**Background**

Many electric cars are charged overnight at home, on a drive or in a garage, and a household socket is too slow. We need a wall-mounted Level 2 charging station: a mains unit with a fixed cable and a connector that the driver plugs into the car. An electrician installs it once; the household then uses it daily.

**Goals**

- Deliver 32 A continuously, the most that a 40 A two-pole breaker allows, at 240 V, 60 Hz.
- Give at least 4.5 m of free cable, stored on the unit.
- Show ready, charging and fault at a glance, and accept a contactless card.
- Release from the car with one thumb, at 25 N or less in the middle of the button. The car must be told to stop drawing current before the contacts part.
- Cut the supply before leakage to earth passes 20 mA.

**Constraints**

- Body within 400 x 280 x 110 mm, cable and connector not counted. Mass at most 6 kg with cable, so that one person can hang it.
- Fixes to a single wall stud. All wiring is reached from the front, with the unit on the wall.
- Supply cable: three 8.37 mm2 cores, 21 mm across, from below.
- Fits the SAE J1772 inlet: nose 43.8 mm outside; pins of 3.6 mm (power), 2.8 mm (earth) and 1.5 mm (signals).
- A 150 N pull on the cable must not reach the electrical joints or free a latched connector.
- Outdoors, Type 3R, -30 to 50 °C.
- 30,000 a year, at a factory cost of about 160 US dollars.
- The maker assembles electrical appliances by hand at benches and has no plastics welding.

The designer's answer:

**What the brief amounts to**

The station is a supervised switch at one end of a heavy cable and a plug at the other. Three loads size it: 32 A for hours, rain, and a person tugging the cable. On the wall, 6 kg and a 150 N tug make about 210 N.

**A plastic box that hangs on one stud**

A sheet-steel box is the familiar choice. My estimate for the whole station with 3 mm polycarbonate mouldings is about 4.6 kg: cable 2.0, box mouldings 1.3, bracket 0.4, connector 0.3, the rest 0.6. Steel of 1.2 mm weighs 2.6 times as much per area as 3 mm polycarbonate. It would add about 2 kg and pass the limit. It would also need bonding to earth, and would screen the card reader. So cover, lid and housing are flame-retardant polycarbonate.

Screwing the housing straight to the wall would put holes through a sealed box while the installer holds it up. Instead, a 2 mm galvanised steel bracket goes up first, on three screws in one vertical line. Two studs on the housing drop 10 mm into keyholes 80 mm apart, and an M4 screw from below locks it.

**Rain outside, fitter inside**

One cover could be both face and seal, but its screws would then show and every knock would reach the gasket. I separate the jobs. A ribbed inner lid seals the tub with eight M4 screws, and a domed cover hides it, hung on two hooks and held by two screws from below.

The lid's screws stand up to 140 mm apart, so the gasket must be soft. A 5 mm silicone sponge cord in a groove 3.5 mm deep is squeezed by 30%. It fills 85% of the 6.6 mm wide groove (19.6 of 23.1 mm2), so the lid can land on the rim. A skirt 9 mm deep stiffens the lid's edge. Cables enter through glands in the bottom wall, beside a membrane vent that evens out pressure.

A 47 x 8 mm light guide passes through lid and cover. The card reader sits behind the lid, about 26 mm from the cover's face.

**Thirty-two amps through the box**

A separate contactor with wired terminals costs more parts and hand wiring. Two relays on the main board, one in each line, meet the cost aim better. The 152 x 146 mm board carries six brass terminals in a row, all facing the fitter. The gap is 11 mm between the two terminals of one line and 21 mm from line to earth.

Both output lines pass through one ring sensor, so only leakage gives a signal; earth and pilot pass outside it. I aim for a trip between 15.7 and 19 mA. A second ring measures the load.

I expect about 12 W of loss in the box. Through roughly 0.12 m2 of front and sides at 5 W/m2K, that is 12 / (0.12 x 5) = 20 K above the air, without a fan. Sun, the gap behind the cover and the stored cable's heat must still be added.

**The cable, and where it lives**

With 5.26 mm2 cores, 5.3 m out and back is 0.035 ohm, or 36 W at 32 A: under 7 W per metre at 20 °C, and a fifth more at 75 °C. Cores of 8.37 mm2 would cut that to 22 W, but add 0.44 kg of copper and a stiffer cable. The thinner cores, rated 105 °C, win on cost.

A separate cable hook would need more wall. Instead the cover and flange overhang the tub by about 42 mm at the top. The 16.5 mm cable hangs over the tub there, between flange and wall, and its loops reach past the cover at the sides and below.

A steel saddle in the box and a nylon clamp in the handle each squeeze the cable from 16.5 to 15 mm, to stop pull short of the terminals and crimps.

**Nose and contacts**

The nose is glass-filled nylon, because it holds the hot contacts and carries the inlet's wear. Each contact sits in its own insulating tube, trapped between a shoulder in the nose and a screwed-on retainer. The earth contact's tip stands 1 mm ahead of the power contacts, and the signals' tips 5 mm behind them, so earth mates first.

The contacts are silver-plated brass with four fingers, closed by a small stainless coil. Brass alone would have to be both conductor and spring; the coil takes over the second job. Silicone seals close the nose in front and behind, and the crimps are potted.

**A latch that warns the car**

The latch is a lever on a 3 mm pin, with the button at one end and the hook at the other. It swings 5 degrees. The hook is 3 mm deep and 55 mm from the pin, so it clears the inlet's lug at about 3.1 degrees and lifts 4.8 mm in all. A microswitch 25 mm from the pin needs only 0.4 mm more travel to open, which comes at 0.9 degrees. The car therefore learns of the release well before the hook lets go. A hook left riding on the lug also reads as unlatched.

The spring gives about 16 N when pressed, 60 mm from the pin. At the button's middle, 55.5 mm out, the thumb needs 16 x 60 / 55.5 = 17 to 18 N.

A 150 N pull on the hook acts about 4 mm below the middle of the arm's I-section. Direct pull and bending make about 20 MPa, perhaps 60 at the hook's sharp inner corner, against roughly 100 for moist glass-filled nylon at room temperature.

**Two shells without welding**

The handle could be a welded pair, but the maker can't weld plastics, and a screwed handle can be opened for repair. Six screws enter from the hidden side, and a 1 mm lip laps the seam. The front shell carries clamp, spring and switch board, so everything is laid into one half. A bulkhead in the shells sits between the nose's flange and collar and holds the nose in line.

**How the pieces are made**

At 30,000 a year, moulds pay for all the plastic pieces. They ask for even walls (3 mm in the box, 2.8 mm in the handle), draft, and slides for the side holes. Seals, grommet and cap are compression moulded. Bracket, saddle and terminals are stamped, with inside bends of at least one thickness on bracket and saddle. The contacts are turned.

Glands, vent, ring sensors, card reader, microswitch, threaded inserts and screws are bought.

**Order of assembly**

1. Thread tether ring, grommet and retainer onto the cable and crimp the contacts. Load seals and contacts into the nose, screw on the retainer and pot the crimps.
2. Lay nose, latch, pin, spring, switch board and grommet in the front shell. Wire and pot the switch board, clamp the cable, close the handle and push on the cap.
3. Fit inserts, studs, glands and gasket to the housing, then board and sensors. Connect the cables and close the saddle.
4. Fit light guide, lamps and reader to the lid, plug in, test and screw down.
5. On site, hang the station, lock it, join the supply cable to its circuit, hook on the cover and screw it from below.

**Check against the brief**

- 32 A continuous: not shown yet. The cores' temperature in the stored loops, at 50 °C, must be worked out, then the temperature rise tested; above 105 °C, 8.37 mm2 cores are needed.
- Free cable: met. The stored lay is 53 steps of 30 degrees at a mean radius of 176 mm, or 4.9 m against 4.5 m, plus its ends.
- Signals and card: light bar and reader fitted; reading distance to be tested.
- Thumb force: met, about 18 N at the middle against 25 N. At the button's edge nearest the pin it rises to about 27 N.
- Warning before parting: met in the latch's geometry (0.9 against 3.1 degrees).
- Leakage trip: to be tested.
- Body: met, 361 x 249 x 99 mm with bracket, within 400 x 280 x 110 mm.
- Mass: about 4.6 kg by estimate, and 0.6 kg more with a metre of supply cable, against 6 kg; to be weighed.
- Single stud and front access: met, with the wall screws in one line and the terminals facing out.
- Supply cable: met, with a gland for 19 to 22 mm.
- Inlet: met on the nose, 43.8 mm at its root and drafted to 43.2 mm, and on the pins, with bores of 3.65, 2.85 and 1.55 mm.
- 150 N pull: the latch arm holds a straight pull. A slanting one, which pries at the hook, and hot nylon are to be worked out; the grip of saddle and clamp is to be tested.
- Type 3R and -30 to 50 °C: to be tested, with sun on the cover.
- Cost: not costed; pieces and bench time must be priced. Board relays, the thinner cable cores and stamped steel pieces serve it.

Some weak spots stay open. Rain can enter at the button, so the handle has drains underneath and the switch board is potted. The latch stops with little room over the switch, and at rest it is only 0.4 mm from opening it, so these pieces need close tolerances, to be added up before moulds are cut. The lamp and reader plugs in the box are told apart by colour only; one must change to another number of ways.

design.py (build123d, millimetres) builds the pieces and their assembly, and ends with product, the parts list, where each made piece names the folder of its shop programs. Its other words: bodies: what moves as one, the first standing still; joins: how the copies of a body hold; joints: a tree, each at 0 in the pose drawn; holds_by: the pair that keeps a setting, or hand, or load; loose: taken away before the rest moves; flexible: thin and springy; stops: copies that meet at the end of a range; followers: pushed along until they touch; springs: their two ends; cables: drawn only; order: each copy with the way it comes from, and how far; show: about six seconds of the product at work; stands: false if it is held, hung or bolted down; mounted: what a wall, door or bench holds; hosted: borne by the machine named in part_of; in_place: wound, tied or threaded where it sits; yearly: how many are made in a year; spec: the ratings, loads, sizes and flows of such a product; turn: leaves its place by turning; tools: tool points with their payload; harnesses: wires and cables with their ends, holds and runs, cut to length; fills: oil, gas, sand, potting or vacuum in a vessel, not drawn. Part 1 of 2:

FILE: design.py
"""Wall-mounted Level 2 charging station, 240 V, 32 A, with an SAE J1772 connector."""
import functools
import math

from build123d import *


VOLTS, AMPS = 240, 32

# Station: x to the right, y up, z out from the wall
WIDTH, HEIGHT, DEPTH = 249, 361, 99
SIDE_R, END_R, CORNER_R, DOME_R, EDGE_R = 1400, 560, 68, 2500, 6
BAR_L, BAR_W, BAR_Y = 47, 8, 33.5
WALL, RIB, DRAFT, PLAY = 3, 1.8, 1.5, 0.3
TUB_W, TUB_H, TUB_TOP_R, TUB_LOW_R = 196, 276, 60, 20
BACK_Z, FLANGE_Z, RIM_Z, SHELF_Z, LID_BOSS_Z = 8, 70, 82, 22, 73
FLOOR_Z = BACK_Z + WALL
CORD, GROOVE_W, GROOVE_H = 5, 6.6, 3.5  # the closed-cell silicone sponge is squeezed by 30% and fills 85% of its groove
INSERT_HOLE, INSERT_L, INSERT_HEAD = 5.6, 8, (7.1, 0.8)  # headed M4 heat-set insert, whose 6.3 knurl melts 0.35 into the wall
BOSS_D, SMALL_PILOT, LARGE_PILOT = 12, 2.5, 3
LID_SCREWS = [(s * x, y) for x, y in ((38, 150.5), (110.5, 65), (110.5, -75), (55, -150.5)) for s in (-1, 1)]
TONGUE_PITCH, TONGUE_Y, TONGUE_Z, TONGUE_W, TONGUE_T = 60, 166, 58, 16, 1.9  # four tongues of the cover pass through the flange
CATCH_Z, CATCH_W, CATCH_H, COVER_SCREW_Z = 63, 8, 3.5, 65  # the upper two hang on hooks, the lower two are screwed from below
ENTRY_X, ENTRY_Z, VENT_Z, VENT_D, GLAND_L = 55, 32, 48, 6.4, 28
CABLE_D = 16.5
SUPPLY_D, SUPPLY_R, SUPPLY_BEND = 21, 80, 28  # the supply bends to the wall, behind the stored loops
GLAND_THREAD, GLAND_HOLE = 25, 25.4  # M25 x 1.5, EN 62444
FITTING_THREAD, FITTING_HOLE = 26.7, 27.2  # 3/4 inch conduit size
SADDLE_Y, SADDLE_W, SADDLE_L, SADDLE_PITCH, SADDLE_T, SADDLE_ANGLE, SADDLE_RISE = -112, 12, 44, 32, 1.5, 50, 1
GRIP_R, LIP_R = CABLE_D / 2 - 0.75, CABLE_D / 2 - 0.25  # saddle and clamp squeeze the cable by 9%; the grommet seals on it
SADDLE_PEAK = (GRIP_R + SADDLE_T / 2) / math.cos(math.radians(SADDLE_ANGLE))
SADDLE_KNEE = (SADDLE_PEAK - SADDLE_RISE - SADDLE_T / 2) / math.tan(math.radians(SADDLE_ANGLE))
STUDS, WALL_SCREWS, LOCK_Z = [(-40, 70), (40, 70)], [(0, 95), (0, 0), (0, -125)], 17
BRACKET_T, TAB_W, TAB_Z, EMBOSS_D, KEY_DROP, KEY_D, KEY_W = 2, 36, 26, 32, 10, 13, 6.4
BRACKET_HALF, BRACKET_R, WALL_HOLE, M4_HOLE = [(TAB_W / 2, -110), (68, 40), (68, 110)], 10, 5.5, 4.5
PCB, BOARD_R, BOARD_HOLE = 1.6, 2, 3.4
MAIN_SIZE, MAIN_Y = (152, 146), 40
MAIN_HOLES = [(-23, -62), (23, -62), (-33, 22), (68, 24), (-62, 66), (62, 66)]
TERMINALS = [(x, -57) for x in (-62, -40, -8, 8, 40, 62)]  # L1 out and in, earth in and out, L2 in and out
TERMINAL_W, TERMINAL_L, TERMINAL_H, TERMINAL_T, COLLAR_H, LUG_T = 11, 19.6, 10, 2.2, 1.8, 1
LEG_W, LEG_L, LEG_PITCH, LEG_HOLE = 2.4, 3.5, 6.4, 3.6
LED_SIZE, LED_HOLES = (84, 28), [(-36, 0), (36, 4)]
READER_SIZE, READER_Y, READER_HOLES = (60, 40), -45, [(-25, -15), (25, 15)]
SENSORS, SENSOR_D, SENSOR_EYE, SENSOR_PITCH = [(-42, -72), (52, -68)], 32, 17, 42  # load, ground fault

# Connector: x along the nose from its flange, y toward the latch, z across
NOSE_AT, NOSE_DIP = (179, 121, 46), 33
GRIP_END, GRIP_ANGLE = (-207, -31.5), 24
SHELL, FLANGE_T = 2.8, 3.5
# Sections at even steps: centre x and y, lean, half height, half width, fullness (0.6 is an ellipse)
HANDLE = [(*GRIP_END, GRIP_ANGLE, 21, 20, 0.6), (-193, -25, 24, 18.5, 18, 0.65), (-179, -19.5, 24, 16.5, 16.5, 0.7),
          (-164.5, -13.5, 24, 17, 17, 0.75), (-150.5, -7.5, 24, 18, 17.5, 0.75), (-136.5, -1, 23, 18.5, 17.5, 0.75),
          (-122.5, 5, 20, 19, 18, 0.75), (-108, 10, 14, 20.5, 18.5, 0.75), (-93, 11.5, 7, 21.5, 20.5, 0.8),
          (-78, 9.5, 2, 24, 23, 0.85), (-63.5, 6.5, 0, 27, 25, 0.9), (-48.5, 5, 0, 29, 26, 0.9),
          (-33.5, 4.5, 0, 29.5, 26, 0.9), (-18.5, 4.2, 0, 29.8, 26, 0.9), (-FLANGE_T, 4, 0, 30, 26, 0.9)]
HOOD, HOOD_W, HOOD_R, COLLAR = [(-124, 16), (-103.5, 37), (-55, 43), (11, 41.5)], 25, 7, (43.5, 8)
FINGER_PANEL, PALM_PANEL = [(21, -26), (29, 5.5), (102, -1), (99, -26)], [(27, 24), (29, 10.5), (103, 5.5), (105, 24)]
GRIP_RIBS, RIB_PITCH, FINGER_RIB, PALM_NOTCH = 6, 11, [(33, -26), (37, 3)], [(42, 30), (41, 12)]
BARREL_CREASES = [([(-95, -16), (-95, 28.5), (-7, 28.5), (-7, -6)], [34, 4]), ([(-89, -16), (-88, 17), (-61, -4)], 6)]
SHELL_SCREWS = [(-203, -14.5), (-192, -40), (-123, 17), (-109, -3), (-40, -19.5), (-22, 19)]
DRAINS = [(-18, -25), (-181, -38)]  # rain that enters at the button leaves underneath
LAP_RUNS = [(-196, -20), (-177, -25), (-177, -50), (-23, -50), (-23, 36), (7, 36), (7, 50), (-64, 50), (-64, 10), (-112, 10), (-112, 50), (-196, 50)]
LAP_LAND, LAP_T, LAP_H = 1.6, 1, 1.5  # the rear shell's lip laps into the front shell's rebate
CLAMP_AT, CLAMP_PITCH, CLAMP_EAR, GROMMET_NECK = (66, -1), 22, 3.5, 20.5
PIVOT, PIN_D, PIN_L, LATCH_SWING = (-32, 29), 3, 20, 5
LATCH_LOW, LATCH_TOP, LATCH_W, HOOK_X, HOOK_TIP, HOOK_LOW, HOOK_UNDERCUT = 28, 34, 9.6, 23, 29, 25, 0.4
HOOK_RAMP, LATCH_RECESS = 30, (3, 30.5, 37, 2)
LATCH_RELIEF = 1.5  # its underside rises behind the plunger, and clears the switch's body at the stop
BUTTON_X, BUTTON_Y, BUTTON_W, BUTTON_RIBS = (-107, -68), (46, 48.5), 15, 7
SPRING_X, SPRING_SEAT, SPRING_L, SPRING_D, SPRING_WIRE = -92, 17, 26, 9, 0.9
SWITCH_X, SWITCH_SIZE, PLUNGER_D, PLUNGER_OUT = -57, (13, 7, 5.4), 2.2, 2.6
SWITCH_TRAVEL, SWITCH_PRESET = 2.8, 0.4  # the latch at rest holds the plunger in by half the way to opening
PROX_SIZE, PROX_Y, PROX_HOLES = (36, 16), 15.5, [(-13.5, 3.5), (13.5, 0)]
PROX_LEAD, PROX_LEAD_D = (-10, -1.7), 1.8  # the proximity lead is AWG16 like the pilot, and fills the same barrel
PROX_Z = SWITCH_SIZE[2] / 2 + PCB
NOSE_D, NOSE_BORE, NOSE_L, TUBE_L, NOSE_KEY = 43.8, 35.2, 33.5, 33, (4, 3)  # SAE J1772
SPIGOT, SPIGOT_R, SPIGOT_L, RETAINER_T, SHOULDER_Z, BARREL_L = 38, 13, 7, 3.5, 13, 11
CUP, CUP_Y, CUP_H, SEAL_H, SEAL_SEAT = (38, 27, 12), -2.3, 11, 2, 1.5
SLEEVE_H = 2  # the wire seal stands on a sleeve round each contact, and fills 80% of its pocket
BULKHEAD_T, NOSE_COLLAR_T = 2.6, 2.9  # the shells' bulkhead lies between the nose's flange and collar
PLATE_INSET = 0.8  # collar and retainer clear the inside of the shells
RETAINER_Z, RETAINER_SCREWS = -FLANGE_T - SPIGOT_L, [(-15.5, 1), (15.5, 1)]
CONTACT_STEPS = (RETAINER_Z - BARREL_L, RETAINER_Z + 0.2, SHOULDER_Z - 0.1)  # barrel's end and both shoulders
# SAE J1772 sockets: places, pin and tube; then the contact's body, fingers, tip, bore floor, barrel, wire bore and spring wire
SOCKETS = {"Power": dict(at=[(-7.85, 6.8), (7.85, 6.8)], pin=3.6, tube=10.3, body=7.5, fingers=5.2, tip=30, floor=6, barrel=5.2, wire=3.4, coil=0.3),
           "Earth": dict(at=[(0, -10.6)], pin=2.8, tube=9.4, body=6.5, fingers=4.4, tip=31, floor=5.5, barrel=5.2, wire=3.5, coil=0.3),
           "Signal": dict(at=[(-10.65, -5.6), (10.65, -5.6)], pin=1.5, tube=7.1, body=4.5, fingers=2.8, tip=25, floor=11.5, barrel=3.3, wire=1.7, coil=0.2)}
SLIT, BORE_PLAY, LEAD_IN, COIL_TURNS = 0.5, 0.05, 0.2, 3  # a coil draws the four fingers in below the pin's size
COIL_LIP, COIL_GROOVE, COIL_PLAY, COIL_SHUT = 0.8, 0.15, 0.2, 0.1  # it lies in a groove behind their tips
COIL_UNDER = {"Power": 0.5, "Earth": 0.35, "Signal": 0.25}  # wound so much under the groove: about 18, 20 and 11 N on the pin in all
CAP_D, CAP_L, CAP_GAP, CAP_TAIL, TETHER_D = 50, 36, 0.5, 32, 3
CAP_RIBS, CAP_RIB_R, CAP_RIB_H = (9, 17.5, 26), 20, 0.8
CAP_BAND = 8
TETHER = [(10, 179, 58, -8), (85, 150, 66, -45), (137, 106, 67, -52), (153, 93.5, 55, -8)]  # x, y, z and heading of the cap's strap
RING_AT, RING_TILT, RING_D, RING_T, RING_TAIL, RING_EYE = (-44, 204.5, 46), (27, 19), 34, 2.5, 31, 26

# The stored cable: its way from the gland, then (radius, distance from the wall) each 30 degrees, clockwise from the bottom
COIL_START = [(ENTRY_X, -166, 31), (52, -187, 30.5), (37, -211, 31.5)]
COIL = [(232, 36), (214, 27), (181, 12), (148, 10), (150, 10), (159, 12), (160, 14), (160, 12), (154, 12), (147, 16), (157, 28), (183, 41),
        (197, 51), (188, 44), (174, 32), (160, 27), (167, 18), (185, 12), (186, 12), (180, 11), (173, 12), (167, 16), (178, 28), (201, 44),
        (217, 50), (206, 46), (186, 46), (164, 46), (153, 38), (156, 34), (152, 34), (156, 34), (155, 36), (150, 38), (158, 48), (183, 58),
        (198, 68), (187, 61), (174, 61), (159, 64), (164, 56), (170, 52), (165, 50), (168, 50), (166, 54), (159, 58), (171, 64), (199, 66),
        (216, 68), (205, 68), (190, 66), (177, 62), (182, 54), (200, 48)]

STATION = Pos(0, 0, HEIGHT / 2) * Plane.XZ.location  # on a wall: heights count from the cover's lower edge, and the cable hangs below it
CONNECTOR = STATION * Pos(NOSE_AT) * Rot(0, 0, -NOSE_DIP)
GRIP = Pos(GRIP_END) * Rot(0, 0, GRIP_ANGLE)
AXIAL, FLIP = Rot(0, 90, 0), Rot(0, 180, 0)
NOSE = CONNECTOR * AXIAL
TAB_Y = (RIM_Z - TAB_Z) * math.tan(math.radians(DRAFT)) - TUB_H / 2
LOCK = Pos(0, TAB_Y, LOCK_Z) * Rot(90, 0, 0)
COVER_LOCKS = [Pos(s * TONGUE_PITCH / 2, TONGUE_T / 2 + 0.1 - TONGUE_Y, COVER_SCREW_Z) * Rot(90, 0, 0) for s in (-1, 1)]
UP, DOWN = (Align.CENTER, Align.CENTER, Align.MIN), (Align.CENTER, Align.CENTER, Align.MAX)
CUT = Mode.SUBTRACT


def level(z):
    return Plane.XY.offset(z)


def shifted(places, y):
    return [(u, v + y) for u, v in places]


def pair(x, y, pitch):
    return [(x - pitch / 2, y), (x + pitch / 2, y)]


def spots(base, places, z, turn=Rot()):
    return [base * Pos(x, y, z) * turn for x, y in places]


def entry(x, z=ENTRY_Z):
    """A place on the housing's drafted bottom wall, z pointing out."""
    return Pos(x, -TUB_H / 2 + (RIM_Z - z) * math.tan(math.radians(DRAFT)), z) * Rot(90 + DRAFT, 0, 0)


ENTRIES = [(entry(x, z) * Rot(-DRAFT, 0, 0), d) for x, z, d in ((ENTRY_X, ENTRY_Z, GLAND_HOLE), (-ENTRY_X, ENTRY_Z, FITTING_HOLE), (0, VENT_Z, VENT_D))]
INSERTS = spots(Pos(), LID_SCREWS, RIM_Z) + spots(Pos(), STUDS, BACK_Z, FLIP) + [LOCK] + COVER_LOCKS


def posts(places, d, tip, root, draft=1.0):
    """Bosses or holes along z, d across at the tip and widening toward the root."""
    length, way = abs(root - tip), (0, 0, root - tip)
    planes = [Plane((x, y, tip), x_dir=(1, 0, 0), z_dir=way) for x, y in places]
    if not draft:
        return [Solid.make_cylinder(d / 2, length, p) for p in planes]
    return [Solid.make_cone(d / 2, d / 2 + length * math.tan(math.radians(draft)), length, p) for p in planes]


def pilots(places, d, mouth, floor):
    """Drafted holes for thread-forming screws, d across at the mouth."""
    return posts(places, d - 2 * abs(floor - mouth) * math.tan(math.radians(0.6)), floor, mouth, 0.6)


def face_outline(inset=0):
    with BuildSketch() as outline:
        Rectangle(2 * WIDTH, 2 * HEIGHT)
        for s in (-1, 1):
            with Locations((s * (WIDTH / 2 - SIDE_R), 0)):
                add(Rot(0, 0, 90) * Face(Wire.make_circle(SIDE_R - inset)), mode=Mode.INTERSECT)
            with Locations((0, s * (HEIGHT / 2 - END_R))):
                Circle(END_R - inset, mode=Mode.INTERSECT)
        fillet(outline.vertices(), CORNER_R - inset)
    return outline.sketch


def tub_outline(grow=0):
    with BuildSketch() as outline:
        Rectangle(TUB_W + 2 * grow, TUB_H + 2 * grow)
        fillet(outline.vertices().group_by(Axis.Y)[-1], TUB_TOP_R + grow)
        fillet(outline.vertices().group_by(Axis.Y)[0], TUB_LOW_R + grow)
    return outline.sketch


def dome(inset=0):
    with BuildPart() as body:
        with BuildSketch(level(FLANGE_Z)):
            add(face_outline(inset))
        extrude(amount=DEPTH - FLANGE_Z + 1, taper=DRAFT)
        with Locations((0, 0, DEPTH - DOME_R)):
            Sphere(DOME_R - inset, rotation=(90, 0, 0), mode=Mode.INTERSECT)
        fillet(body.faces().filter_by(GeomType.SPHERE).edges(), EDGE_R - inset)
    return body.part


def tongue_holes():
    """Windows for the hooks, and holes for the screws."""
    with BuildPart() as holes:
        with Locations([(x, y, CATCH_Z - 0.2) for x, y in pair(0, TONGUE_Y - TONGUE_T, TONGUE_PITCH)]):
            Box(CATCH_W + 1, 30, CATCH_H + 1, align=(Align.CENTER, Align.MIN, Align.MIN))
        with Locations([place * Pos(0, 0, -1) for place in COVER_LOCKS]):
            Cylinder(2.5, 30, align=UP)
    return holes.solids()


def make_cover():
    with BuildPart() as ribs:  # tongues, and the seats that land on the flange
        with BuildSketch(level(TONGUE_Z)), GridLocations(TONGUE_PITCH, 2 * TONGUE_Y, 2, 2):
            Rectangle(TONGUE_W, TONGUE_T)
        extrude(amount=DEPTH - TONGUE_Z, taper=-0.5)
        with BuildSketch(level(FLANGE_Z + WALL)):
            with GridLocations(TONGUE_PITCH, 2 * TONGUE_Y - 6, 2, 2):
                Rectangle(WALL / 2, 6)
            with GridLocations(WIDTH - 12, 50, 2, 2):
                Rectangle(8, WALL / 2)
        extrude(amount=DEPTH - FLANGE_Z, taper=-0.5)
    feet = split(ribs.part, level(FLANGE_Z), Keep.BOTTOM)
    with BuildPart() as room:
        add(dome(WALL))
        add(ribs.part, mode=CUT)
    with BuildPart() as cover:
        add(dome())
        add(room.part, mode=CUT)
        add(feet)
        add(tongue_holes(), mode=CUT)
        with BuildSketch(level(DEPTH - 2 * WALL)), Locations((0, BAR_Y)):  # flared inward, to swing over the light guide
            SlotOverall(BAR_L + 4, BAR_W + 4)
        extrude(amount=2 * WALL, taper=15, mode=CUT)
    return cover.part


def hook_slots():
    """The flange's slots over the hooks, with room to lift the tongues off them."""
    with BuildPart() as slots:
        with BuildSketch(Pos(0, 0, FLANGE_Z + WALL) * FLIP), Locations(pair(0, TONGUE_Y + 2, TONGUE_PITCH)):
            Rectangle(TONGUE_W + 1.4, 8.4)
        extrude(amount=FLANGE_Z + WALL - CATCH_Z - CATCH_H, taper=4)
    return slots.solids()


def insert_seat(out=0):
    """The stepped hole for an insert, carried on outward by out."""
    with BuildPart() as seat:
        Cylinder(INSERT_HOLE / 2, INSERT_L + 1, align=DOWN)
        with Locations((0, 0, out)):
            Cylinder(INSERT_HEAD[0] / 2 + 0.1, INSERT_HEAD[1] + out, align=DOWN)
    return seat.part


def make_housing():
    shelf = shifted(MAIN_HOLES, MAIN_Y) + [p for x, y in SENSORS for p in pair(x, y, SENSOR_PITCH)]
    saddle, saddle_z = pair(ENTRY_X, SADDLE_Y, SADDLE_PITCH), ENTRY_Z + SADDLE_RISE
    mouth, behind = Pos(0, 0, RIM_Z) * FLIP, Pos(0, 0, FLANGE_Z) * FLIP
    with BuildPart() as housing:
        # Flange, and the seal's rim cored from behind
        with BuildSketch(level(FLANGE_Z)):
            add(face_outline(WALL + 2 * PLAY))
        extrude(amount=WALL, taper=DRAFT)
        with BuildSketch(level(FLANGE_Z)):
            add(tub_outline(GROOVE_W + 2.5))
        extrude(amount=RIM_Z - FLANGE_Z, taper=DRAFT)
        with BuildSketch(level(FLANGE_Z)):
            add(tub_outline(GROOVE_W))
        extrude(amount=RIM_Z - GROOVE_H - 2.5 - FLANGE_Z, taper=DRAFT, mode=CUT)
        add(posts(LID_SCREWS, BOSS_D, RIM_Z, FLANGE_Z + WALL))
        # Tub
        with BuildSketch(mouth):
            add(tub_outline())
        extrude(amount=RIM_Z - BACK_Z, taper=DRAFT)
        fillet(housing.edges().group_by(Axis.Z)[0], 1.5 * WALL)
        with BuildSketch(mouth):
            add(tub_outline(-WALL))
        extrude(amount=RIM_Z - FLOOR_Z, taper=DRAFT, mode=CUT)
        fillet(housing.faces().filter_by(Plane.XY).sort_by(Axis.Z)[1].edges(), WALL / 2)
        with BuildSketch(level(RIM_Z)):
            add(tub_outline(GROOVE_W))
            add(tub_outline(), mode=CUT)
        extrude(amount=-GROOVE_H, mode=CUT)
        # Floor ribs, the wall that carries the board's edge, and the cable's cradle
        with BuildSketch(level(FLOOR_Z)):
            with GridLocations(80, 0, 2, 1):
                Rectangle(RIB, TUB_H - 70)
            with Locations((0, 20), (0, 70)):
                Rectangle(TUB_W - 2 * WALL, RIB)
        extrude(amount=WALL)
        with BuildSketch(level(FLOOR_Z)), Locations((0, MAIN_Y - MAIN_SIZE[1] / 2 + 1)):
            Rectangle(TUB_W - 2 * WALL, 2)
        extrude(amount=SHELF_Z - FLOOR_Z, taper=0.6)
        with BuildSketch(level(FLOOR_Z)), Locations((ENTRY_X, SADDLE_Y)):
            Rectangle(SADDLE_PITCH, WALL)
        extrude(amount=ENTRY_Z - 1 - FLOOR_Z, taper=0.6)
        with Locations((ENTRY_X, SADDLE_Y, ENTRY_Z)):
            Cylinder(GRIP_R, SADDLE_W, rotation=(90, 0, 0), mode=CUT)
        # Bosses
        add(posts(shelf, 6.2, SHELF_Z, FLOOR_Z) + posts(saddle, 7.5, saddle_z, FLOOR_Z) + posts(STUDS, BOSS_D, BACK_Z + 11, FLOOR_Z))
        with BuildSketch(level(FLOOR_Z)), Locations((0, TAB_Y + 7)):
            RectangleRounded(BOSS_D, 9, 1)
        extrude(amount=LOCK_Z + BOSS_D / 2 - FLOOR_Z, taper=1)
        # Behind the flange: two hooks and two screw bosses for the cover's tongues
        with BuildSketch(behind), Locations(pair(0, TONGUE_Y - 2, TONGUE_PITCH)):
            RectangleRounded(CATCH_W, 7, 1)
        extrude(amount=FLANGE_Z - CATCH_Z, taper=1)
        with BuildSketch(behind), Locations(pair(0, 7 - TONGUE_Y, TONGUE_PITCH)):
            RectangleRounded(BOSS_D, 11, 1)
        extrude(amount=FLANGE_Z - COVER_SCREW_Z + BOSS_D / 2, taper=1)
        add(hook_slots(), mode=CUT)
        with BuildSketch(level(FLANGE_Z)), Locations(pair(0, -TONGUE_Y, TONGUE_PITCH)):
            Rectangle(TONGUE_W + 1, TONGUE_T + 0.9)
        extrude(amount=WALL, taper=-10, mode=CUT)
        # Holes
        add(pilots(shelf, SMALL_PILOT, SHELF_Z, FLOOR_Z) + pilots(saddle, LARGE_PILOT, saddle_z, FLOOR_Z), mode=CUT)
        add([place * insert_seat() for place in INSERTS], mode=CUT)
        for place, d in ENTRIES:
            with Locations(place):
                Cylinder(d / 2, 3 * WALL, mode=CUT)
    return housing.part


def make_lid():
    bosses = shifted(LED_HOLES, BAR_Y) + shifted(READER_HOLES, READER_Y)
    with BuildPart() as lid:
        with BuildSketch(level(RIM_Z)):
            add(tub_outline(GROOVE_W + 3))
            with Locations(LID_SCREWS):
                Circle(7)
                Circle(2.5, mode=CUT)
            with Locations((0, BAR_Y)):
                SlotOverall(BAR_L + 0.8, BAR_W + 0.8, mode=CUT)
        extrude(amount=WALL)
        # A deep skirt keeps the edge flat on the gasket between the screws
        for inset, taper, mode in ((WALL + 1, 1, Mode.ADD), (WALL + 3.2, -1, CUT)):
            with BuildSketch(Pos(0, 0, RIM_Z) * FLIP):
                add(tub_outline(-inset))
            extrude(amount=RIM_Z - LID_BOSS_Z, taper=taper, mode=mode)
        with BuildSketch(level(RIM_Z)):
            with GridLocations(100, 0, 2, 1):
                Rectangle(RIB, TUB_H)
            with GridLocations(0, 50, 1, 5):
                Rectangle(TUB_W, RIB)
            add(tub_outline(-WALL - 2), mode=Mode.INTERSECT)
        extrude(amount=-WALL)
        add(posts(bosses, 6.2, LID_BOSS_Z, RIM_Z))
        add(pilots(bosses, SMALL_PILOT, LID_BOSS_Z, RIM_Z), mode=CUT)
    return lid.part


def make_gasket():
    path = tub_outline(CORD / 2 - 0.1).wire()  # stretched round the groove's inner wall
    with BuildPart() as gasket:
        with BuildSketch(Plane(path @ 0, z_dir=path % 0)):
            Circle(CORD / 2)
        sweep(path=path)
    return gasket.part


def make_light_guide():
    high, deep = DEPTH - RIM_Z - PLAY, RIM_Z - LID_BOSS_Z - PLAY
    with BuildPart() as guide:
        with BuildSketch():
            SlotOverall(BAR_L + 0.6, BAR_W + 0.6)
        extrude(amount=high, taper=1)
        fillet(guide.edges().group_by(Axis.Z)[-1], 0.8)
        with BuildSketch():
            SlotOverall(BAR_L + 10, BAR_W + 10)  # sealing flange
        extrude(amount=-2)
        with BuildSketch(FLIP):
            SlotOverall(BAR_L + 1, BAR_W + 1)  # a skirt round the lamps gathers their light, and their board backs it
        extrude(amount=deep, taper=1)
        with BuildSketch(level(-deep)):
            SlotOverall(BAR_L - 3.2, BAR_W - 3.2)
        extrude(amount=deep + high - 2, taper=1, mode=CUT)
    return guide.part


def make_bracket():
    t, low = BRACKET_T, TAB_Y
    half = [(TAB_W / 2, low + t), *BRACKET_HALF]
    with BuildPart() as bracket:
        with BuildSketch() as plate:
            Polygon(*half, *[(-x, y) for x, y in half[::-1]], align=None)
            fillet(plate.vertices().sort_by(Axis.Y)[2:], BRACKET_R)
        extrude(amount=t)
        with BuildSketch(Plane.YZ) as tab:
            Polygon((low - t, 0), (low + 2 * t, 0), (low + 2 * t, t), (low, t), (low, TAB_Z), (low - t, TAB_Z), align=None)
            fillet(tab.vertices().sort_by_distance((low, t))[0], t)
            fillet(tab.vertices().sort_by_distance((low - t, 0))[0], 2 * t)
        extrude(amount=TAB_W / 2, both=True)
        for z, mode in ((t, Mode.ADD), (0, CUT)):
            add(posts(shifted(STUDS, KEY_DROP / 2), EMBOSS_D, z + BACK_Z - t, z, 45), mode=mode)
        with BuildSketch():
            with Locations(shifted(STUDS, KEY_DROP / 2)):
                SlotCenterToCenter(KEY_DROP, KEY_W, rotation=90)
            with Locations(shifted(STUDS, KEY_DROP)):
                Circle(KEY_D / 2)
            with Locations(WALL_SCREWS):
                Circle(WALL_HOLE / 2)
        extrude(amount=BACK_Z, mode=CUT)
        with Locations(LOCK):
            Cylinder(WALL_HOLE / 2, 3 * t, mode=CUT)
    return bracket.part


def make_saddle():
    t, peak, knee, foot = SADDLE_T, SADDLE_PEAK, SADDLE_KNEE, SADDLE_RISE + SADDLE_T / 2
    with BuildPart() as saddle:
        with BuildSketch(Plane.XZ):
            with BuildLine():
                FilletPolyline((-SADDLE_L / 2, foot), (-knee, foot), (0, peak), (knee, foot), (SADDLE_L / 2, foot), radius=[1.5 * t, GRIP_R + t / 2, 1.5 * t])
            trace(line_width=t)
        extrude(amount=SADDLE_W / 2, both=True)
        fillet(saddle.edges().filter_by(Axis.Z).group_by(lambda e: round(abs(e.center().X)))[-1], t)
        add(posts(pair(0, 0, SADDLE_PITCH), M4_HOLE, 0, peak, 0), mode=CUT)
    return saddle.part


def make_terminal():
    t = TERMINAL_T
    with BuildPart() as terminal:
        with BuildSketch(Plane.YZ):
            RectangleRounded(TERMINAL_L, 2 * TERMINAL_H, 2 * t)
            RectangleRounded(TERMINAL_L - 2 * t, 2 * (TERMINAL_H - t), t, mode=CUT)
        extrude(amount=TERMINAL_W / 2, both=True)
        with BuildSketch(Plane.XZ.offset(-TERMINAL_L)):
            Rectangle(TERMINAL_W, TERMINAL_H, align=UP[1:])
            with GridLocations(LEG_PITCH, 0, 2, 1):
                Rectangle(LEG_W, 2 * LEG_L)
        extrude(amount=2 * TERMINAL_L, mode=Mode.INTERSECT)
        with Locations((0, 0, TERMINAL_H)):
            Cylinder(2 + t / 2, t + COLLAR_H, align=DOWN)
            Hole(2)  # M4
    return terminal.part


def make_board(size, holes, terminals=()):
    with BuildPart() as board:
        with BuildSketch():
            RectangleRounded(*size, BOARD_R)
            with Locations(holes):
                Circle(BOARD_HOLE / 2, mode=CUT)
            for place in terminals:
                with Locations(place), GridLocations(LEG_PITCH, TERMINAL_L - TERMINAL_T, 2, 2):
                    Circle(LEG_HOLE / 2, mode=CUT)
        extrude(amount=PCB)
    return board.part


def make_main_board():
    return make_board(MAIN_SIZE, MAIN_HOLES, TERMINALS)


def make_led_board():
    return make_board(LED_SIZE, LED_HOLES)


def make_proximity_board():
    with BuildPart() as board:
        add(make_board(PROX_SIZE, PROX_HOLES))
        with Locations(PROX_LEAD):
            Hole(PROX_LEAD_D / 2)
    return board.part


def arch(high, wide, full, below=0):
    """Half of a handle section in the YZ plane, from below the parting, which it crosses with draft."""
    side = [(high, -below), (high - wide / 50, full * wide), (full * high, wide * (1.6 - full / 2) + below / 10)]
    return Edge.make_bezier(*[(0, y, z) for y, z in side], *[(0, -y, z) for y, z in side[::-1]])


@functools.cache
def half_body(inset=0):
    """The smooth grip and barrel on the +z side."""
    curves = [Pos(x, y) * Rot(0, 0, lean) * arch(high - inset, wide - inset, full, 1 + inset / 4) for x, y, lean, high, wide, full in HANDLE]
    return Solid.make_loft([Wire([c, Edge.make_line(c @ 1, c @ 0)]) for c in curves])


@functools.cache
def half_hood(inset=0):
    """The ridge over the latch on the +z side."""
    ridge = [(x + inset / 2, y - inset) for x, y in HOOD]
    with BuildPart() as hood:
        with BuildSketch(level(-0.5 - inset / 4)) as side:
            Polygon((ridge[-1][0], ridge[0][1]), *ridge[::-1], align=None)
            for corner, r in zip(ridge[1:], (12, 250)):
                fillet(side.vertices().sort_by_distance(corner)[0], r - inset)
        extrude(amount=HOOD_W / 2 + 0.5 - 0.75 * inset)
        draft(hood.faces().filter_by(Plane.XY, reverse=True), Plane.XY, DRAFT + 1)
        crest = hood.edges().group_by(Axis.Z)[-1].sort_by(Axis.Y)[1:].sort_by(Axis.X)[:-1]
        fillet(crest, HOOD_R - inset)
    return hood.part


def bead(line, section, high):
    """A rib, or a groove if high is negative, that follows a line over the handle and fades out at a free end."""
    skin = half_body().faces().sort_by(SortBy.AREA)[-1]
    track = Wire(line.edges()).project_to_shape(skin, (0, 0, 1))[0]
    steps, rings = max(round(track.length / 3.5), 10), []
    for k in range(steps + 1):
        p, end = track @ (k / steps), min(k, steps - k) * track.length / steps
        free = (track @ round(k / steps)).Z > 0
        sunk = -section.bounding_box().min.X - abs(high) + (abs(high) + 0.3) * max(1 - end / 5, 0) ** 2 * free
        inward = skin.normal_at(p) * -math.copysign(1, high)
        rings.append(Plane(p + inward * sunk, x_dir=inward, z_dir=track % (k / steps)) * section.wire())
    return Solid.make_loft(rings)


@functools.cache
def handle_skin():
    """The outside of the handle on the +z side: finger ribs, palm notches, creases, hood and end collar."""
    under, vee = Pos(0, 0, -5), Polygon((-1.5, 0), (0, -1.8), (0, 1.8), align=None)
    creases = [bead(under * GRIP * FilletPolyline(p, radius=5), vee, -0.7) for p in (FINGER_PANEL, PALM_PANEL)]
    creases += [bead(under * FilletPolyline(p, radius=r), vee, -0.7) for p, r in BARREL_CREASES]
    ribs = [bead(under * GRIP * Pos(k * RIB_PITCH, -k) * Line(FINGER_RIB), Circle(4.5), 0.9) for k in range(GRIP_RIBS)]
    notches = [bead(under * GRIP * Pos(k * RIB_PITCH, -k) * Line(PALM_NOTCH), Circle(4), -0.8) for k in range(GRIP_RIBS)]
    with BuildPart() as skin:
        add(half_body())
        add(ribs)
        add(creases + notches, mode=CUT)
        add(half_hood())
        with BuildSketch(GRIP):
            Polygon((0, 0), (COLLAR[1] + 7, 0), (COLLAR[1] + 7, COLLAR[0] / 2 - 5), (COLLAR[1], COLLAR[0] / 2), (0, COLLAR[0] / 2), align=None)
        revolve(axis=Axis(GRIP.position, Plane(GRIP).x_dir), revolution_arc=180)
        split(bisect_by=Plane.XY)
        split(bisect_by=Plane(GRIP * Pos(0.05, 0) * Rot(0, 90.6, 0)))
    return skin.part


def shell_windows():
    """The button's opening and the drains."""
    with BuildPart() as windows:
        with BuildSketch(), Locations((BUTTON_X[0] - 1.8, LATCH_LOW - 4)):
            Rectangle(BUTTON_X[1] - BUTTON_X[0] + 2.8, 22, align=Align.MIN)
        extrude(amount=BUTTON_W / 2 + 0.5, taper=3)
        with BuildSketch(), Locations(DRAINS):
            Rectangle(4, 9)
        extrude(amount=1, taper=5)
    return windows.solids()


def lap(outer, inner, short=0):
    """The strip of the parting face between two insets of the skin, clear of the openings."""
    def parting(inset):
        return [section(body(inset), Plane.XY, mode=Mode.PRIVATE) for body in (half_body, half_hood)]
    wall, room, runs = parting(outer), parting(inner), offset(Polygon(*LAP_RUNS, align=None), -0.1 - short, kind=Kind.INTERSECTION)
    with BuildSketch() as strip:
        add(wall)
        add(room, mode=CUT)
        add(runs, mode=Mode.INTERSECT)
    return strip.sketch


def handle_half(screwed_into):
    """One shell on the +z side. One takes the screws' threads and carries the clamp and the board; the other takes their heads."""
    stop = LATCH_LOW - (PIVOT[0] - SPRING_X - 5) * math.tan(math.radians(LATCH_SWING))
    clamp = [tuple((GRIP * Pos(CLAMP_AT) * Pos(0, s * CLAMP_PITCH / 2)).position)[:2] for s in (-1, 1)]
    board = [(SWITCH_X - x, PROX_Y + y) for x, y in PROX_HOLES]
    seat = 0 if screwed_into else SPRING_D / 2 + 2 * PLAY
    ribs = [(GRIP, 2 * SHELL, 50, 0), (Pos(RETAINER_Z + NOSE_COLLAR_T + PLAY + BULKHEAD_T / 2, 0), BULKHEAD_T, 2 * LATCH_LOW - 2, 0),
            (Pos(SPRING_X, SPRING_SEAT - 1), 14, 2, seat), (Pos(SPRING_X - 6, SPRING_SEAT + 1), 2, 5, seat), (Pos(SPRING_X + 6, stop - 3.5), 2, 7, 0),
            (Pos(SPRING_X, SPRING_SEAT + 1), 2, 5, SPRING_D / 2 + PLAY)]  # end wall, bulkhead, spring seat and stop
    outside = handle_skin()
    strip = lap(LAP_LAND, SHELL + 0.15) if screwed_into else lap(LAP_LAND + 0.1, LAP_LAND + 0.1 + LAP_T, PLAY)
    with BuildPart() as room:
        add([half_body(SHELL), half_hood(SHELL)])
        for place, thick, long, z in ribs + [(GRIP * Pos(CLAMP_AT), 2.4, 50, 1)] * screwed_into:
            with BuildSketch(place * Pos(0, 0, 28) * FLIP):
                Rectangle(thick + 0.5, long + 0.5)
            extrude(amount=28 - z, taper=0.6, mode=CUT)
        add(posts(SHELL_SCREWS, 6.5 if screwed_into else 9.4, 0, 28, 0.6) + posts([PIVOT], 7, LATCH_W / 2 + PLAY, 28), mode=CUT)
        if screwed_into:
            add(posts(clamp, 6.6, 0, 28, 0.6) + posts(board, 6, PROX_Z, 28, 0.6), mode=CUT)
    with BuildPart() as shell:
        add(outside)
        add(room.part, mode=CUT)
        with Locations(Pos(-FLANGE_T - 0.1, LATCH_TOP + PLAY) * Rot(-0.6, -0.6, 0)):
            Box(20, 70, 60, align=(Align.MIN, Align.MAX, Align.CENTER), mode=CUT)
        add(shell_windows(), mode=CUT)
        with BuildSketch(Plane.YZ.offset(RETAINER_Z)):
            RectangleRounded(SPIGOT + 0.4, SPIGOT + 0.4, SPIGOT_R)
        extrude(amount=SPIGOT_L, mode=CUT)
        with Locations(GRIP * AXIAL):
            Cylinder(GROMMET_NECK / 2, 2 * SHELL + 1, mode=CUT)
        with Locations(GRIP * Pos(CLAMP_AT) * AXIAL):
            Cylinder(GRIP_R, 8, mode=CUT)
        add(posts([PIVOT], PIN_D + 0.1, PIN_L / 2 + PLAY, 0, 0), mode=CUT)
        if screwed_into:
            floors = {p: max(hit.Z for hit, _ in half_body(SHELL).find_intersection_points(Axis(p, (0, 0, 1)))) for p in SHELL_SCREWS + clamp + board}
            add([pilots([p], SMALL_PILOT, 0, z)[0] for p, z in floors.items()], mode=CUT)
            extrude(strip, LAP_H + 0.2, dir=(0, 0, 1), mode=CUT)
            # The spring's seat reaches across the parting, so that this shell holds it alone
            with BuildSketch(FLIP), Locations((6.8 - SPRING_X, SPRING_SEAT - 1.9)):
                Rectangle(11.3, 1.8, align=(Align.MAX, Align.MIN))
                Rectangle(1.7, 5, align=(Align.MAX, Align.MIN))
            extrude(amount=SPRING_D / 2, taper=2)
        else:
            add(posts(SHELL_SCREWS, 3.4, 0, 3, 0) + posts(SHELL_SCREWS, 6.2, 2.5, 30, 0.6), mode=CUT)
            extrude(strip, LAP_H, dir=(0, 0, -1))
    return shell.part


def make_front_shell():
    return handle_half(True)


def make_rear_shell():
    return handle_half(False).mirror(Plane.YZ)


def make_latch():
    (x0, x1), (y0, y1), pitch = BUTTON_X, BUTTON_Y, (BUTTON_X[1] - BUTTON_X[0] - 3) / BUTTON_RIBS
    ramp = (LATCH_LOW - HOOK_LOW) / math.tan(math.radians(HOOK_RAMP))
    with BuildPart() as latch:
        with BuildSketch():
            Polygon((x1 - 2, LATCH_LOW + LATCH_RELIEF), (SWITCH_X - PLUNGER_D / 2, LATCH_LOW),
                    (HOOK_X + HOOK_UNDERCUT, LATCH_LOW), (HOOK_X, HOOK_LOW), (HOOK_TIP - ramp, HOOK_LOW), (HOOK_TIP, LATCH_LOW),
                    (HOOK_TIP, LATCH_TOP), (14, LATCH_TOP), (10, LATCH_TOP - 1), (0, LATCH_TOP - 1), (PIVOT[0], LATCH_TOP + 4), (x1 - 2, LATCH_TOP + 2.5), align=None)
            with Locations(PIVOT):
                Circle(4.5)
        extrude(amount=LATCH_W / 2)
        draft(latch.faces().filter_by(Plane.XY, reverse=True), Plane.XY, 1)
        with BuildSketch() as button:
            Polygon((x0, LATCH_LOW), (x1, LATCH_LOW), (x1, y1), (x0, y0), align=None)
            fillet(button.vertices().sort_by(Axis.Y)[2:], 1.5)
        extrude(amount=BUTTON_W / 2, taper=1)
        grooves = [(x0 + 1.5 + (k + 0.5) * pitch, y0 + 1.3 + (y1 - y0) * (k + 0.5) / BUTTON_RIBS) for k in range(BUTTON_RIBS)]
        add(posts(grooves, 4.5, 0, BUTTON_W), mode=CUT)
        with BuildSketch(level(1.2)), Locations(LATCH_RECESS[:2]):  # the hook's arm is an I-beam
            SlotOverall(*LATCH_RECESS[2:])
        extrude(amount=LATCH_W / 2, taper=-1, mode=CUT)
        mirror(about=Plane.XY)
        with Locations(PIVOT):
            Hole(PIN_D / 2 + 0.1)
        for s in (-1, 1):  # switch pad, hub and hook are cored from both sides
            add(posts([(SWITCH_X, 32.5), (PIVOT[0], 34.3), ((HOOK_X + HOOK_TIP) / 2, 31)], 3, s, s * LATCH_W), mode=CUT)
        add(latch_hollows(), mode=CUT)
    return latch.part


def latch_hollows():
    """Pockets from below, with webs left at the stop, switch and pivot, and a spigot for the spring."""
    wide, narrow, ceiling = BUTTON_W - 4, LATCH_W - 4.5, SPRING_SEAT + SPRING_L
    pockets = [(-102, 5.5, wide, ceiling), (SPRING_X, wide, wide, ceiling), (-77.5, 14.5, wide, ceiling + 1),
               (-64, 8, narrow, 34), (-45, 17, narrow, 35), (-22, 10, narrow, 34)]
    with BuildPart() as hollows:
        for x, long, across, top in pockets:
            with BuildSketch(Pos(x, LATCH_LOW - 5) * Rot(-90, 0, 0)):
                RectangleRounded(long, across, 1)
            extrude(amount=top - LATCH_LOW + 5, taper=1)
        with BuildSketch(Pos(SPRING_X, ceiling) * Rot(90, 0, 0)):
            SlotOverall(SPRING_D - 2 * SPRING_WIRE - PLAY, 2.4, rotation=90)
        extrude(amount=4, taper=5, mode=CUT)
    return hollows.part


def flange_outline(inset):
    _, middle, _, high, wide, full = HANDLE[-1]
    with BuildSketch() as outline:
        with BuildLine():
            add(Pos(0, middle) * AXIAL * arch(high - inset, wide - inset, full))
            mirror(about=Plane.YZ)
        make_face()
    return outline.sketch


def barrel_plate(front, back, gap):
    """A plate across the inside of the handle, under the latch."""
    with BuildPart() as plate:
        for z, inset in ((front, gap), (back, gap + 0.1)):
            with BuildSketch(level(z)):
                add(flange_outline(SHELL + inset))
        loft(ruled=True)
        split(bisect_by=Plane.XZ.offset(1.5 - LATCH_LOW))
    return plate.part


def make_nose():
    with BuildPart() as nose:
        # Flange, with a slot and two guards for the latch
        for z, inset in ((0, 0), (-FLANGE_T, 0.1)):
            with BuildSketch(level(z)):
                add(flange_outline(inset))
        loft(ruled=True)
        with Locations((0, LATCH_LOW + 5)):
            Box(LATCH_W + 1, 10, 3 * FLANGE_T, mode=CUT)
        with BuildSketch(), Locations(pair(0, LATCH_LOW + 1, LATCH_W + 4)):
            RectangleRounded(2.5, 6.5, 0.5)
        extrude(amount=12, taper=1)
        # Key and shell, SAE J1772
        with BuildSketch(), Locations((0, -NOSE_D / 2)):
            RectangleRounded(NOSE_KEY[0], 2 * NOSE_KEY[1], 1)
        extrude(amount=NOSE_L - 2, taper=0.5)
        add(posts([(0, 0)], NOSE_D - 0.6, NOSE_L, 0, 0.5))  # full size at its root
        chamfer(nose.edges().group_by(Axis.Z)[-1], 0.8)
        add(posts([(0, 0)], NOSE_BORE - 0.1, -SEAL_SEAT, NOSE_L, 0.5), mode=CUT)
        # The spigot with its collar and the wire seal's pocket, and the contacts' tubes
        add(barrel_plate(RETAINER_Z + NOSE_COLLAR_T, RETAINER_Z, PLATE_INSET))
        with BuildSketch(Pos(0, 0, -FLANGE_T) * FLIP):
            RectangleRounded(SPIGOT, SPIGOT, SPIGOT_R)
        extrude(amount=SPIGOT_L, taper=0.5)
        with BuildSketch(level(RETAINER_Z)):
            add(seal_outline())
        extrude(amount=SPIGOT_L, taper=0.5, mode=CUT)
        for s in SOCKETS.values():
            add(posts(s["at"], s["tube"] - 0.55, TUBE_L, -SEAL_SEAT, 0.5))
            add(posts(s["at"], s["body"] + 0.2, SHOULDER_Z, -FLANGE_T, 0.5) + posts(s["at"], s["fingers"] + 2 * s["coil"] + 0.1, s["tip"] + 0.5, SHOULDER_Z, 0.5)
                + posts(s["at"], s["pin"] + 0.6, NOSE_L, s["tip"], 0), mode=CUT)
        add(pilots(RETAINER_SCREWS, SMALL_PILOT, RETAINER_Z, -FLANGE_T), mode=CUT)
    return nose.part


def seal_outline(grow=0):
    with BuildSketch() as outline:
        RectangleRounded(SPIGOT - 4 + 2 * grow, SPIGOT - 4 + 2 * grow, SPIGOT_R - 2 + grow)
        with Locations([(1.2 * x, y) for x, y in RETAINER_SCREWS]):
            SlotCenterToCenter(0.4 * RETAINER_SCREWS[1][0], 6 - 2 * grow, mode=CUT)
    return outline.sketch


def make_wire_seal():
    with BuildPart() as seal:
        with BuildSketch(level(RETAINER_Z)):
            add(seal_outline(-0.8))
        extrude(amount=SPIGOT_L - SLEEVE_H)
        with BuildSketch(level(RETAINER_Z)):
            add(seal_outline(0.75))  # sealing rib
        extrude(amount=1.5)
        for z, grow in ((1.5, 0.75), (3, -0.8)):  # the rib and the holes have lead-ins
            with BuildSketch(level(RETAINER_Z + z)):
                add(seal_outline(grow))
        loft(ruled=True)
        for s in SOCKETS.values():
            add(posts(s["at"], s["tube"], -FLANGE_T, RETAINER_Z, 0))
            add(posts(s["at"], 0.87 * s["body"], -FLANGE_T, RETAINER_Z, 0) + posts(s["at"], 0.87 * s["body"], RETAINER_Z + 0.6, RETAINER_Z, 35), mode=CUT)
    return seal.part


def make_face_seal():
    r = NOSE_BORE / 2 + 0.2
    with BuildPart() as seal:
        with BuildSketch(Plane.XZ):
            Polygon((0, 0), (r, 0), (r, 1), (r - 1, SEAL_H), (r - 1.5, SEAL_H), (r - 1.8, SEAL_SEAT), (0, SEAL_SEAT), align=None)
        revolve(axis=Axis.Z)
        for s in SOCKETS.values():  # stretched over the five tubes, which hold it
            add(posts(s["at"], 0.92 * s["tube"], 0, SEAL_H, 0), mode=CUT)
    return seal.part


def make_retainer():
    with BuildPart() as retainer:
        add(barrel_plate(RETAINER_Z, RETAINER_Z - RETAINER_T, PLATE_INSET))
        with BuildSketch(level(RETAINER_Z)):
            for s in SOCKETS.values():
                with Locations(s["at"]):
                    Circle(s["barrel"] / 2 + 0.25)
            with Locations(shifted(SOCKETS["Earth"]["at"], -3)):
                Circle(1.1)  # for the switch's earth lead
            with Locations(RETAINER_SCREWS):
                Circle(BOARD_HOLE / 2)
        extrude(amount=-RETAINER_T, mode=CUT)
        # The cup in which the crimps are potted also stiffens the plate
        for wall, taper, mode in ((2, 1, Mode.ADD), (0, -1, CUT)):
            with BuildSketch(Pos(0, CUP_Y, RETAINER_Z - RETAINER_T) * FLIP):
                RectangleRounded(CUP[0] + 2 * wall, CUP[1] + 2 * wall, CUP[2] + wall)
            extrude(amount=CUP_H, taper=taper, mode=mode)
    return retainer.part


def coil(kind):
    """Outside, bore and length of a contact's spring as fitted."""
    wire, bore = SOCKETS[kind]["coil"], SOCKETS[kind]["fingers"] - 2 * COIL_GROOVE - COIL_SHUT
    return bore + 2 * wire, bore, (COIL_TURNS + 1) * wire


def make_contact(kind):
    s, (end, back, root) = SOCKETS[kind], CONTACT_STEPS
    barrel, body, fingers, bore, tip = s["barrel"] / 2, s["body"] / 2, s["fingers"] / 2, (s["pin"] + BORE_PLAY) / 2, s["tip"]
    with BuildPart() as contact:
        with BuildSketch(Plane.XZ):
            Polygon((0, end), (barrel - LEAD_IN, end), (barrel, end + LEAD_IN), (barrel, back), (body, back), (body, root - LEAD_IN),
                    (body - LEAD_IN, root), (fingers, root), (fingers, tip - LEAD_IN), (fingers - LEAD_IN, tip), (0, tip), align=None)
            with Locations((fingers, tip - COIL_LIP)):
                Rectangle(2 * COIL_GROOVE, coil(kind)[2] + COIL_PLAY, align=(Align.CENTER, Align.MAX), mode=CUT)
        revolve(axis=Axis.Z)
        with Locations((0, 0, tip)):
            CounterSinkHole(bore, bore + LEAD_IN, tip - s["floor"], 90)
            with PolarLocations(0, 2, angular_range=180):
                Box(SLIT, 4 * body, tip - s["floor"] - 1, align=DOWN, mode=CUT)
        with Locations(Pos(0, 0, end) * FLIP):
            Hole(s["wire"] / 2, BARREL_L - 3)
    return contact.part


def make_contact_spring(kind):
    return make_tube(*coil(kind), DOWN)


def make_clamp():
    with BuildPart() as clamp:
        with BuildSketch(Plane.XZ):
            Circle(GRIP_R + 3)
            Rectangle(CLAMP_PITCH + 6, 2 * CLAMP_EAR)
            Circle(GRIP_R, mode=CUT)
        extrude(amount=5, both=True)
        with BuildSketch():
            SlotOverall(CLAMP_PITCH + 6, 8)
        extrude(amount=CABLE_D, taper=1, mode=Mode.INTERSECT)
        add(posts(pair(0, 0, CLAMP_PITCH), 3.3, 0, 5, 0) + posts(pair(0, 0, CLAMP_PITCH), 5.7, CLAMP_EAR, CABLE_D), mode=CUT)
    return clamp.part


def make_grommet():
    neck, rim = GROMMET_NECK / 2 + 0.1, COLLAR[0] / 2 - 0.3
    with BuildPart() as grommet:
        with BuildSketch(Plane.XZ):
            Polygon((LIP_R, -7), (neck, -7), (rim - 0.5, -3.5), (rim, -3), (rim, 0), (neck, 0), (neck, SHELL + PLAY), (neck + 1.5, SHELL + PLAY),
                    (neck + 1.5, SHELL + 2.3), (LIP_R, SHELL + 2.3), align=None)
        revolve(axis=Axis.Z)
        with Locations((0, 0, -2)), PolarLocations(15, 8):
            Cylinder(2, 6, align=DOWN, mode=CUT)
    return grommet.part


def cap_rib():
    with BuildPart() as rib:
        Cylinder(CAP_RIB_R, 2, rotation=(0, 0, 90))
        fillet(rib.edges().filter_by(GeomType.CIRCLE), CAP_RIB_H + 0.1)
    return rib.part


def make_cap():
    low = -NOSE_D / 2 - NOSE_KEY[1]
    with BuildPart() as cap:
        with BuildSketch(level(CAP_GAP)):
            Circle(CAP_D / 2)
            with Locations((0, low + 2)):
                RectangleRounded(NOSE_KEY[0] + 7, 11, 3)
        extrude(amount=CAP_L - CAP_GAP)
        fillet(cap.edges().group_by(Axis.Z)[-1], 1.5)
        # Three grip ribs a side, and the root of the strap
        with Locations([(s * (CAP_D / 2 + CAP_RIB_H - CAP_RIB_R), 0, z) for s in (-1, 1) for z in CAP_RIBS]):
            add(cap_rib())
        with BuildSketch(Plane.YZ):
            Polygon((-CAP_TAIL, CAP_GAP), (low - 2, CAP_GAP), (low - 2, 7), (-CAP_TAIL, CAP_GAP + TETHER_D), align=None)
        extrude(amount=2, both=True)
        with BuildSketch():  # a band at its mouth grips the nose all round, over the key too
            Circle(NOSE_D / 2 - 0.4)
            with Locations((0, low + 2.7)):
                RectangleRounded(NOSE_KEY[0] - 0.4, 5, 0.8)
        extrude(amount=NOSE_L, mode=CUT)
        add(posts([(0, 0)], NOSE_D + 0.8, NOSE_L, CAP_BAND, 0), mode=CUT)
    return cap.part


def make_tether_ring():
    with BuildPart() as ring:
        with BuildSketch():
            Circle(RING_D / 2)
            Polygon((-12, -12), (-3, -RING_TAIL), (3, -RING_TAIL), (12, -12), align=None)
            Circle(CABLE_D / 2 + 1.5, mode=CUT)
            with Locations((0, -RING_D / 2), (0, -RING_EYE)):
                Circle(TETHER_D / 2, mode=CUT)
        extrude(amount=RING_T / 2, both=True)
    return ring.part


def make_tube(outer, bore, length, align=UP):
    with BuildPart() as tube:
        Cylinder(outer / 2, length, align=align)
        Cylinder(bore / 2, length, align=align, mode=CUT)
    return tube.part


def make_spring():
    return make_tube(SPRING_D, SPRING_D - 2 * SPRING_WIRE, SPRING_L)


# Bought parts, by their outsides only
def make_screw(d, length, head, high, pointed=False, shoulder=0):
    point = (0.8 * d, 0.4 * d) if pointed else (0.5, 0.5)
    with BuildPart() as screw:
        with BuildSketch(Plane.XZ):
            Polygon((0, -length), (d / 2 - point[1], -length), (d / 2, point[0] - length), (d / 2, 0), (0, 0), align=None)
        revolve(axis=Axis.Z)
        if shoulder:
            Cylinder(KEY_W / 2 - 0.2, shoulder, align=UP)
        with Locations((0, 0, shoulder)):
            Cylinder(head / 2, high, align=UP)
        fillet(screw.edges().group_by(Axis.Z)[-1], high / 2)
        with Locations((0, 0, shoulder + high)), PolarLocations(0, 2, angular_range=180):
            Box(head / 2, d / 5, high, mode=CUT)
    return screw.part


def make_insert():
    with BuildPart() as insert:
        Cylinder(INSERT_HOLE / 2, INSERT_L, align=DOWN)
        Cylinder(INSERT_HEAD[0] / 2, INSERT_HEAD[1], align=DOWN)
        Hole(2)
    return insert.part


def make_pin():
    with BuildPart() as pin:
        Cylinder(PIN_D / 2, PIN_L, align=UP)
        chamfer(pin.edges().filter_by(GeomType.CIRCLE), 0.3)
    return pin.part


def make_locknut(thread):
    with BuildPart() as nut:
        with BuildSketch():
            RegularPolygon(16, 6, major_radius=False)
            Circle(thread / 2, mode=CUT)
        extrude(amount=5)
    return nut.part


def make_gland(thread, cable):
    with BuildPart() as gland:
        Cylinder(cable / 2 + 5.75, GLAND_L, align=UP)
        fillet(gland.edges().group_by(Axis.Z)[-1], 4)
        Cylinder(thread / 2, 11, align=DOWN)
        with BuildSketch(Plane.XY, level(11)):
            RegularPolygon(cable / 2 + 8.25, 6, major_radius=False)
        extrude(amount=7)
        Hole(cable / 2)
    return gland.part


def make_vent():
    with BuildPart() as vent:
        with BuildSketch(Plane.XZ):
            r = VENT_D / 2
            Polygon((0, -WALL - 3), (r - 0.5, -WALL - 3), (r + 0.4, -WALL), (r, -WALL), (r, 0), (7, 0), (7, 4), (0, 4), align=None)
        revolve(axis=Axis.Z)
    return vent.part


def make_sensor():
    with BuildPart() as sensor:
        with BuildSketch():
            SlotOverall(SENSOR_PITCH + 9, 10)
            with Locations(pair(0, 0, SENSOR_PITCH)):
                Circle(BOARD_HOLE / 2, mode=CUT)
        extrude(amount=2.5)
        with Locations((0, 0, SENSOR_D / 2 - 3)):
            Cylinder(SENSOR_D / 2, 12, rotation=(90, 0, 0))
            Cylinder(SENSOR_EYE / 2, 12, rotation=(90, 0, 0), mode=CUT)
    return sensor.part


def make_reader():
    with BuildPart() as reader:
        add(make_board(READER_SIZE, READER_HOLES))
        with Locations((0, 14)):
            Box(12.4, 5.8, 7, align=DOWN)
        Box(20, 14, 2.5, align=DOWN)
    return reader.part

def make_switch():
    with BuildPart() as switch:
        Box(*SWITCH_SIZE, align=(Align.CENTER, Align.MAX, Align.CENTER))
        Cylinder(PLUNGER_D / 2 + 0.05, 10, rotation=(90, 0, 0), mode=CUT)
    return switch.part


def make_plunger():
    with BuildPart() as plunger:
        with Locations((0, PLUNGER_OUT)):
            Cylinder(PLUNGER_D / 2, PLUNGER_OUT + 2.5, rotation=(90, 0, 0), align=UP)
        fillet(plunger.edges().sort_by(Axis.Y)[-1], 0.8)
    return plunger.part


# Places in the product
def point(place, *at):
    return tuple(round(v, 2) for v in (place * Pos(*at)).position)


def way(place, *along):
    return tuple(round(v, 4) for v in (place * Pos(*along)).position - place.position)


def copies(name, first, last):
    return [f"{name}-{k}" for k in range(first, last + 1)]


def put(names, come, travel=40):
    return {"put": [names] if isinstance(names, str) else names, "from": come, "travel": travel}


MAIN = STATION * Pos(0, MAIN_Y, SHELF_Z)
LEDS, READER = (STATION * Pos(0, y, LID_BOSS_Z - PCB) for y in (BAR_Y, READER_Y))
OUTLET, INLET = STATION * entry(ENTRY_X), STATION * entry(-ENTRY_X)
SUPPLY_END = INLET * Pos(0, -SUPPLY_R, GLAND_L) * Rot(SUPPLY_BEND, 0, 0) * Pos(0, SUPPLY_R)
SADDLE = STATION * Pos(ENTRY_X, SADDLE_Y, ENTRY_Z)
CLAMP = CONNECTOR * GRIP * Pos(CLAMP_AT) * Rot(0, 0, 90) * FLIP
PROX = CONNECTOR * Pos(SWITCH_X, PROX_Y, PROX_Z) * FLIP
SWITCH = CONNECTOR * Pos(SWITCH_X, LATCH_LOW - PLUNGER_OUT)
RING = STATION * Pos(RING_AT) * Rot(0, 0, RING_TILT[0]) * Rot(0, 90 + RING_TILT[1], 0)
SMALL_SCREWS = (spots(NOSE, RETAINER_SCREWS, RETAINER_Z - RETAINER_T, FLIP) + spots(PROX, PROX_HOLES, PCB)
                + spots(CLAMP, pair(0, 0, CLAMP_PITCH), CLAMP_EAR) + spots(CONNECTOR, SHELL_SCREWS, -2.5, FLIP)
                + spots(MAIN, MAIN_HOLES, PCB) + spots(STATION, [p for x, y in SENSORS for p in pair(x, y, SENSOR_PITCH)], SHELF_Z + 2.5)
                + spots(LEDS, LED_HOLES, 0, FLIP) + spots(READER, READER_HOLES, 0, FLIP))
M4_SCREWS = (spots(MAIN, TERMINALS, PCB + TERMINAL_H + LUG_T + 0.5) + spots(STATION, LID_SCREWS, RIM_Z + WALL)
             + [STATION * LOCK * Pos(0, 0, BRACKET_T)] + [STATION * place * Pos(0, 0, TONGUE_T + 0.2) for place in COVER_LOCKS])
LARGE_SCREWS = spots(SADDLE, pair(0, 0, SADDLE_PITCH), SADDLE_RISE + SADDLE_T)
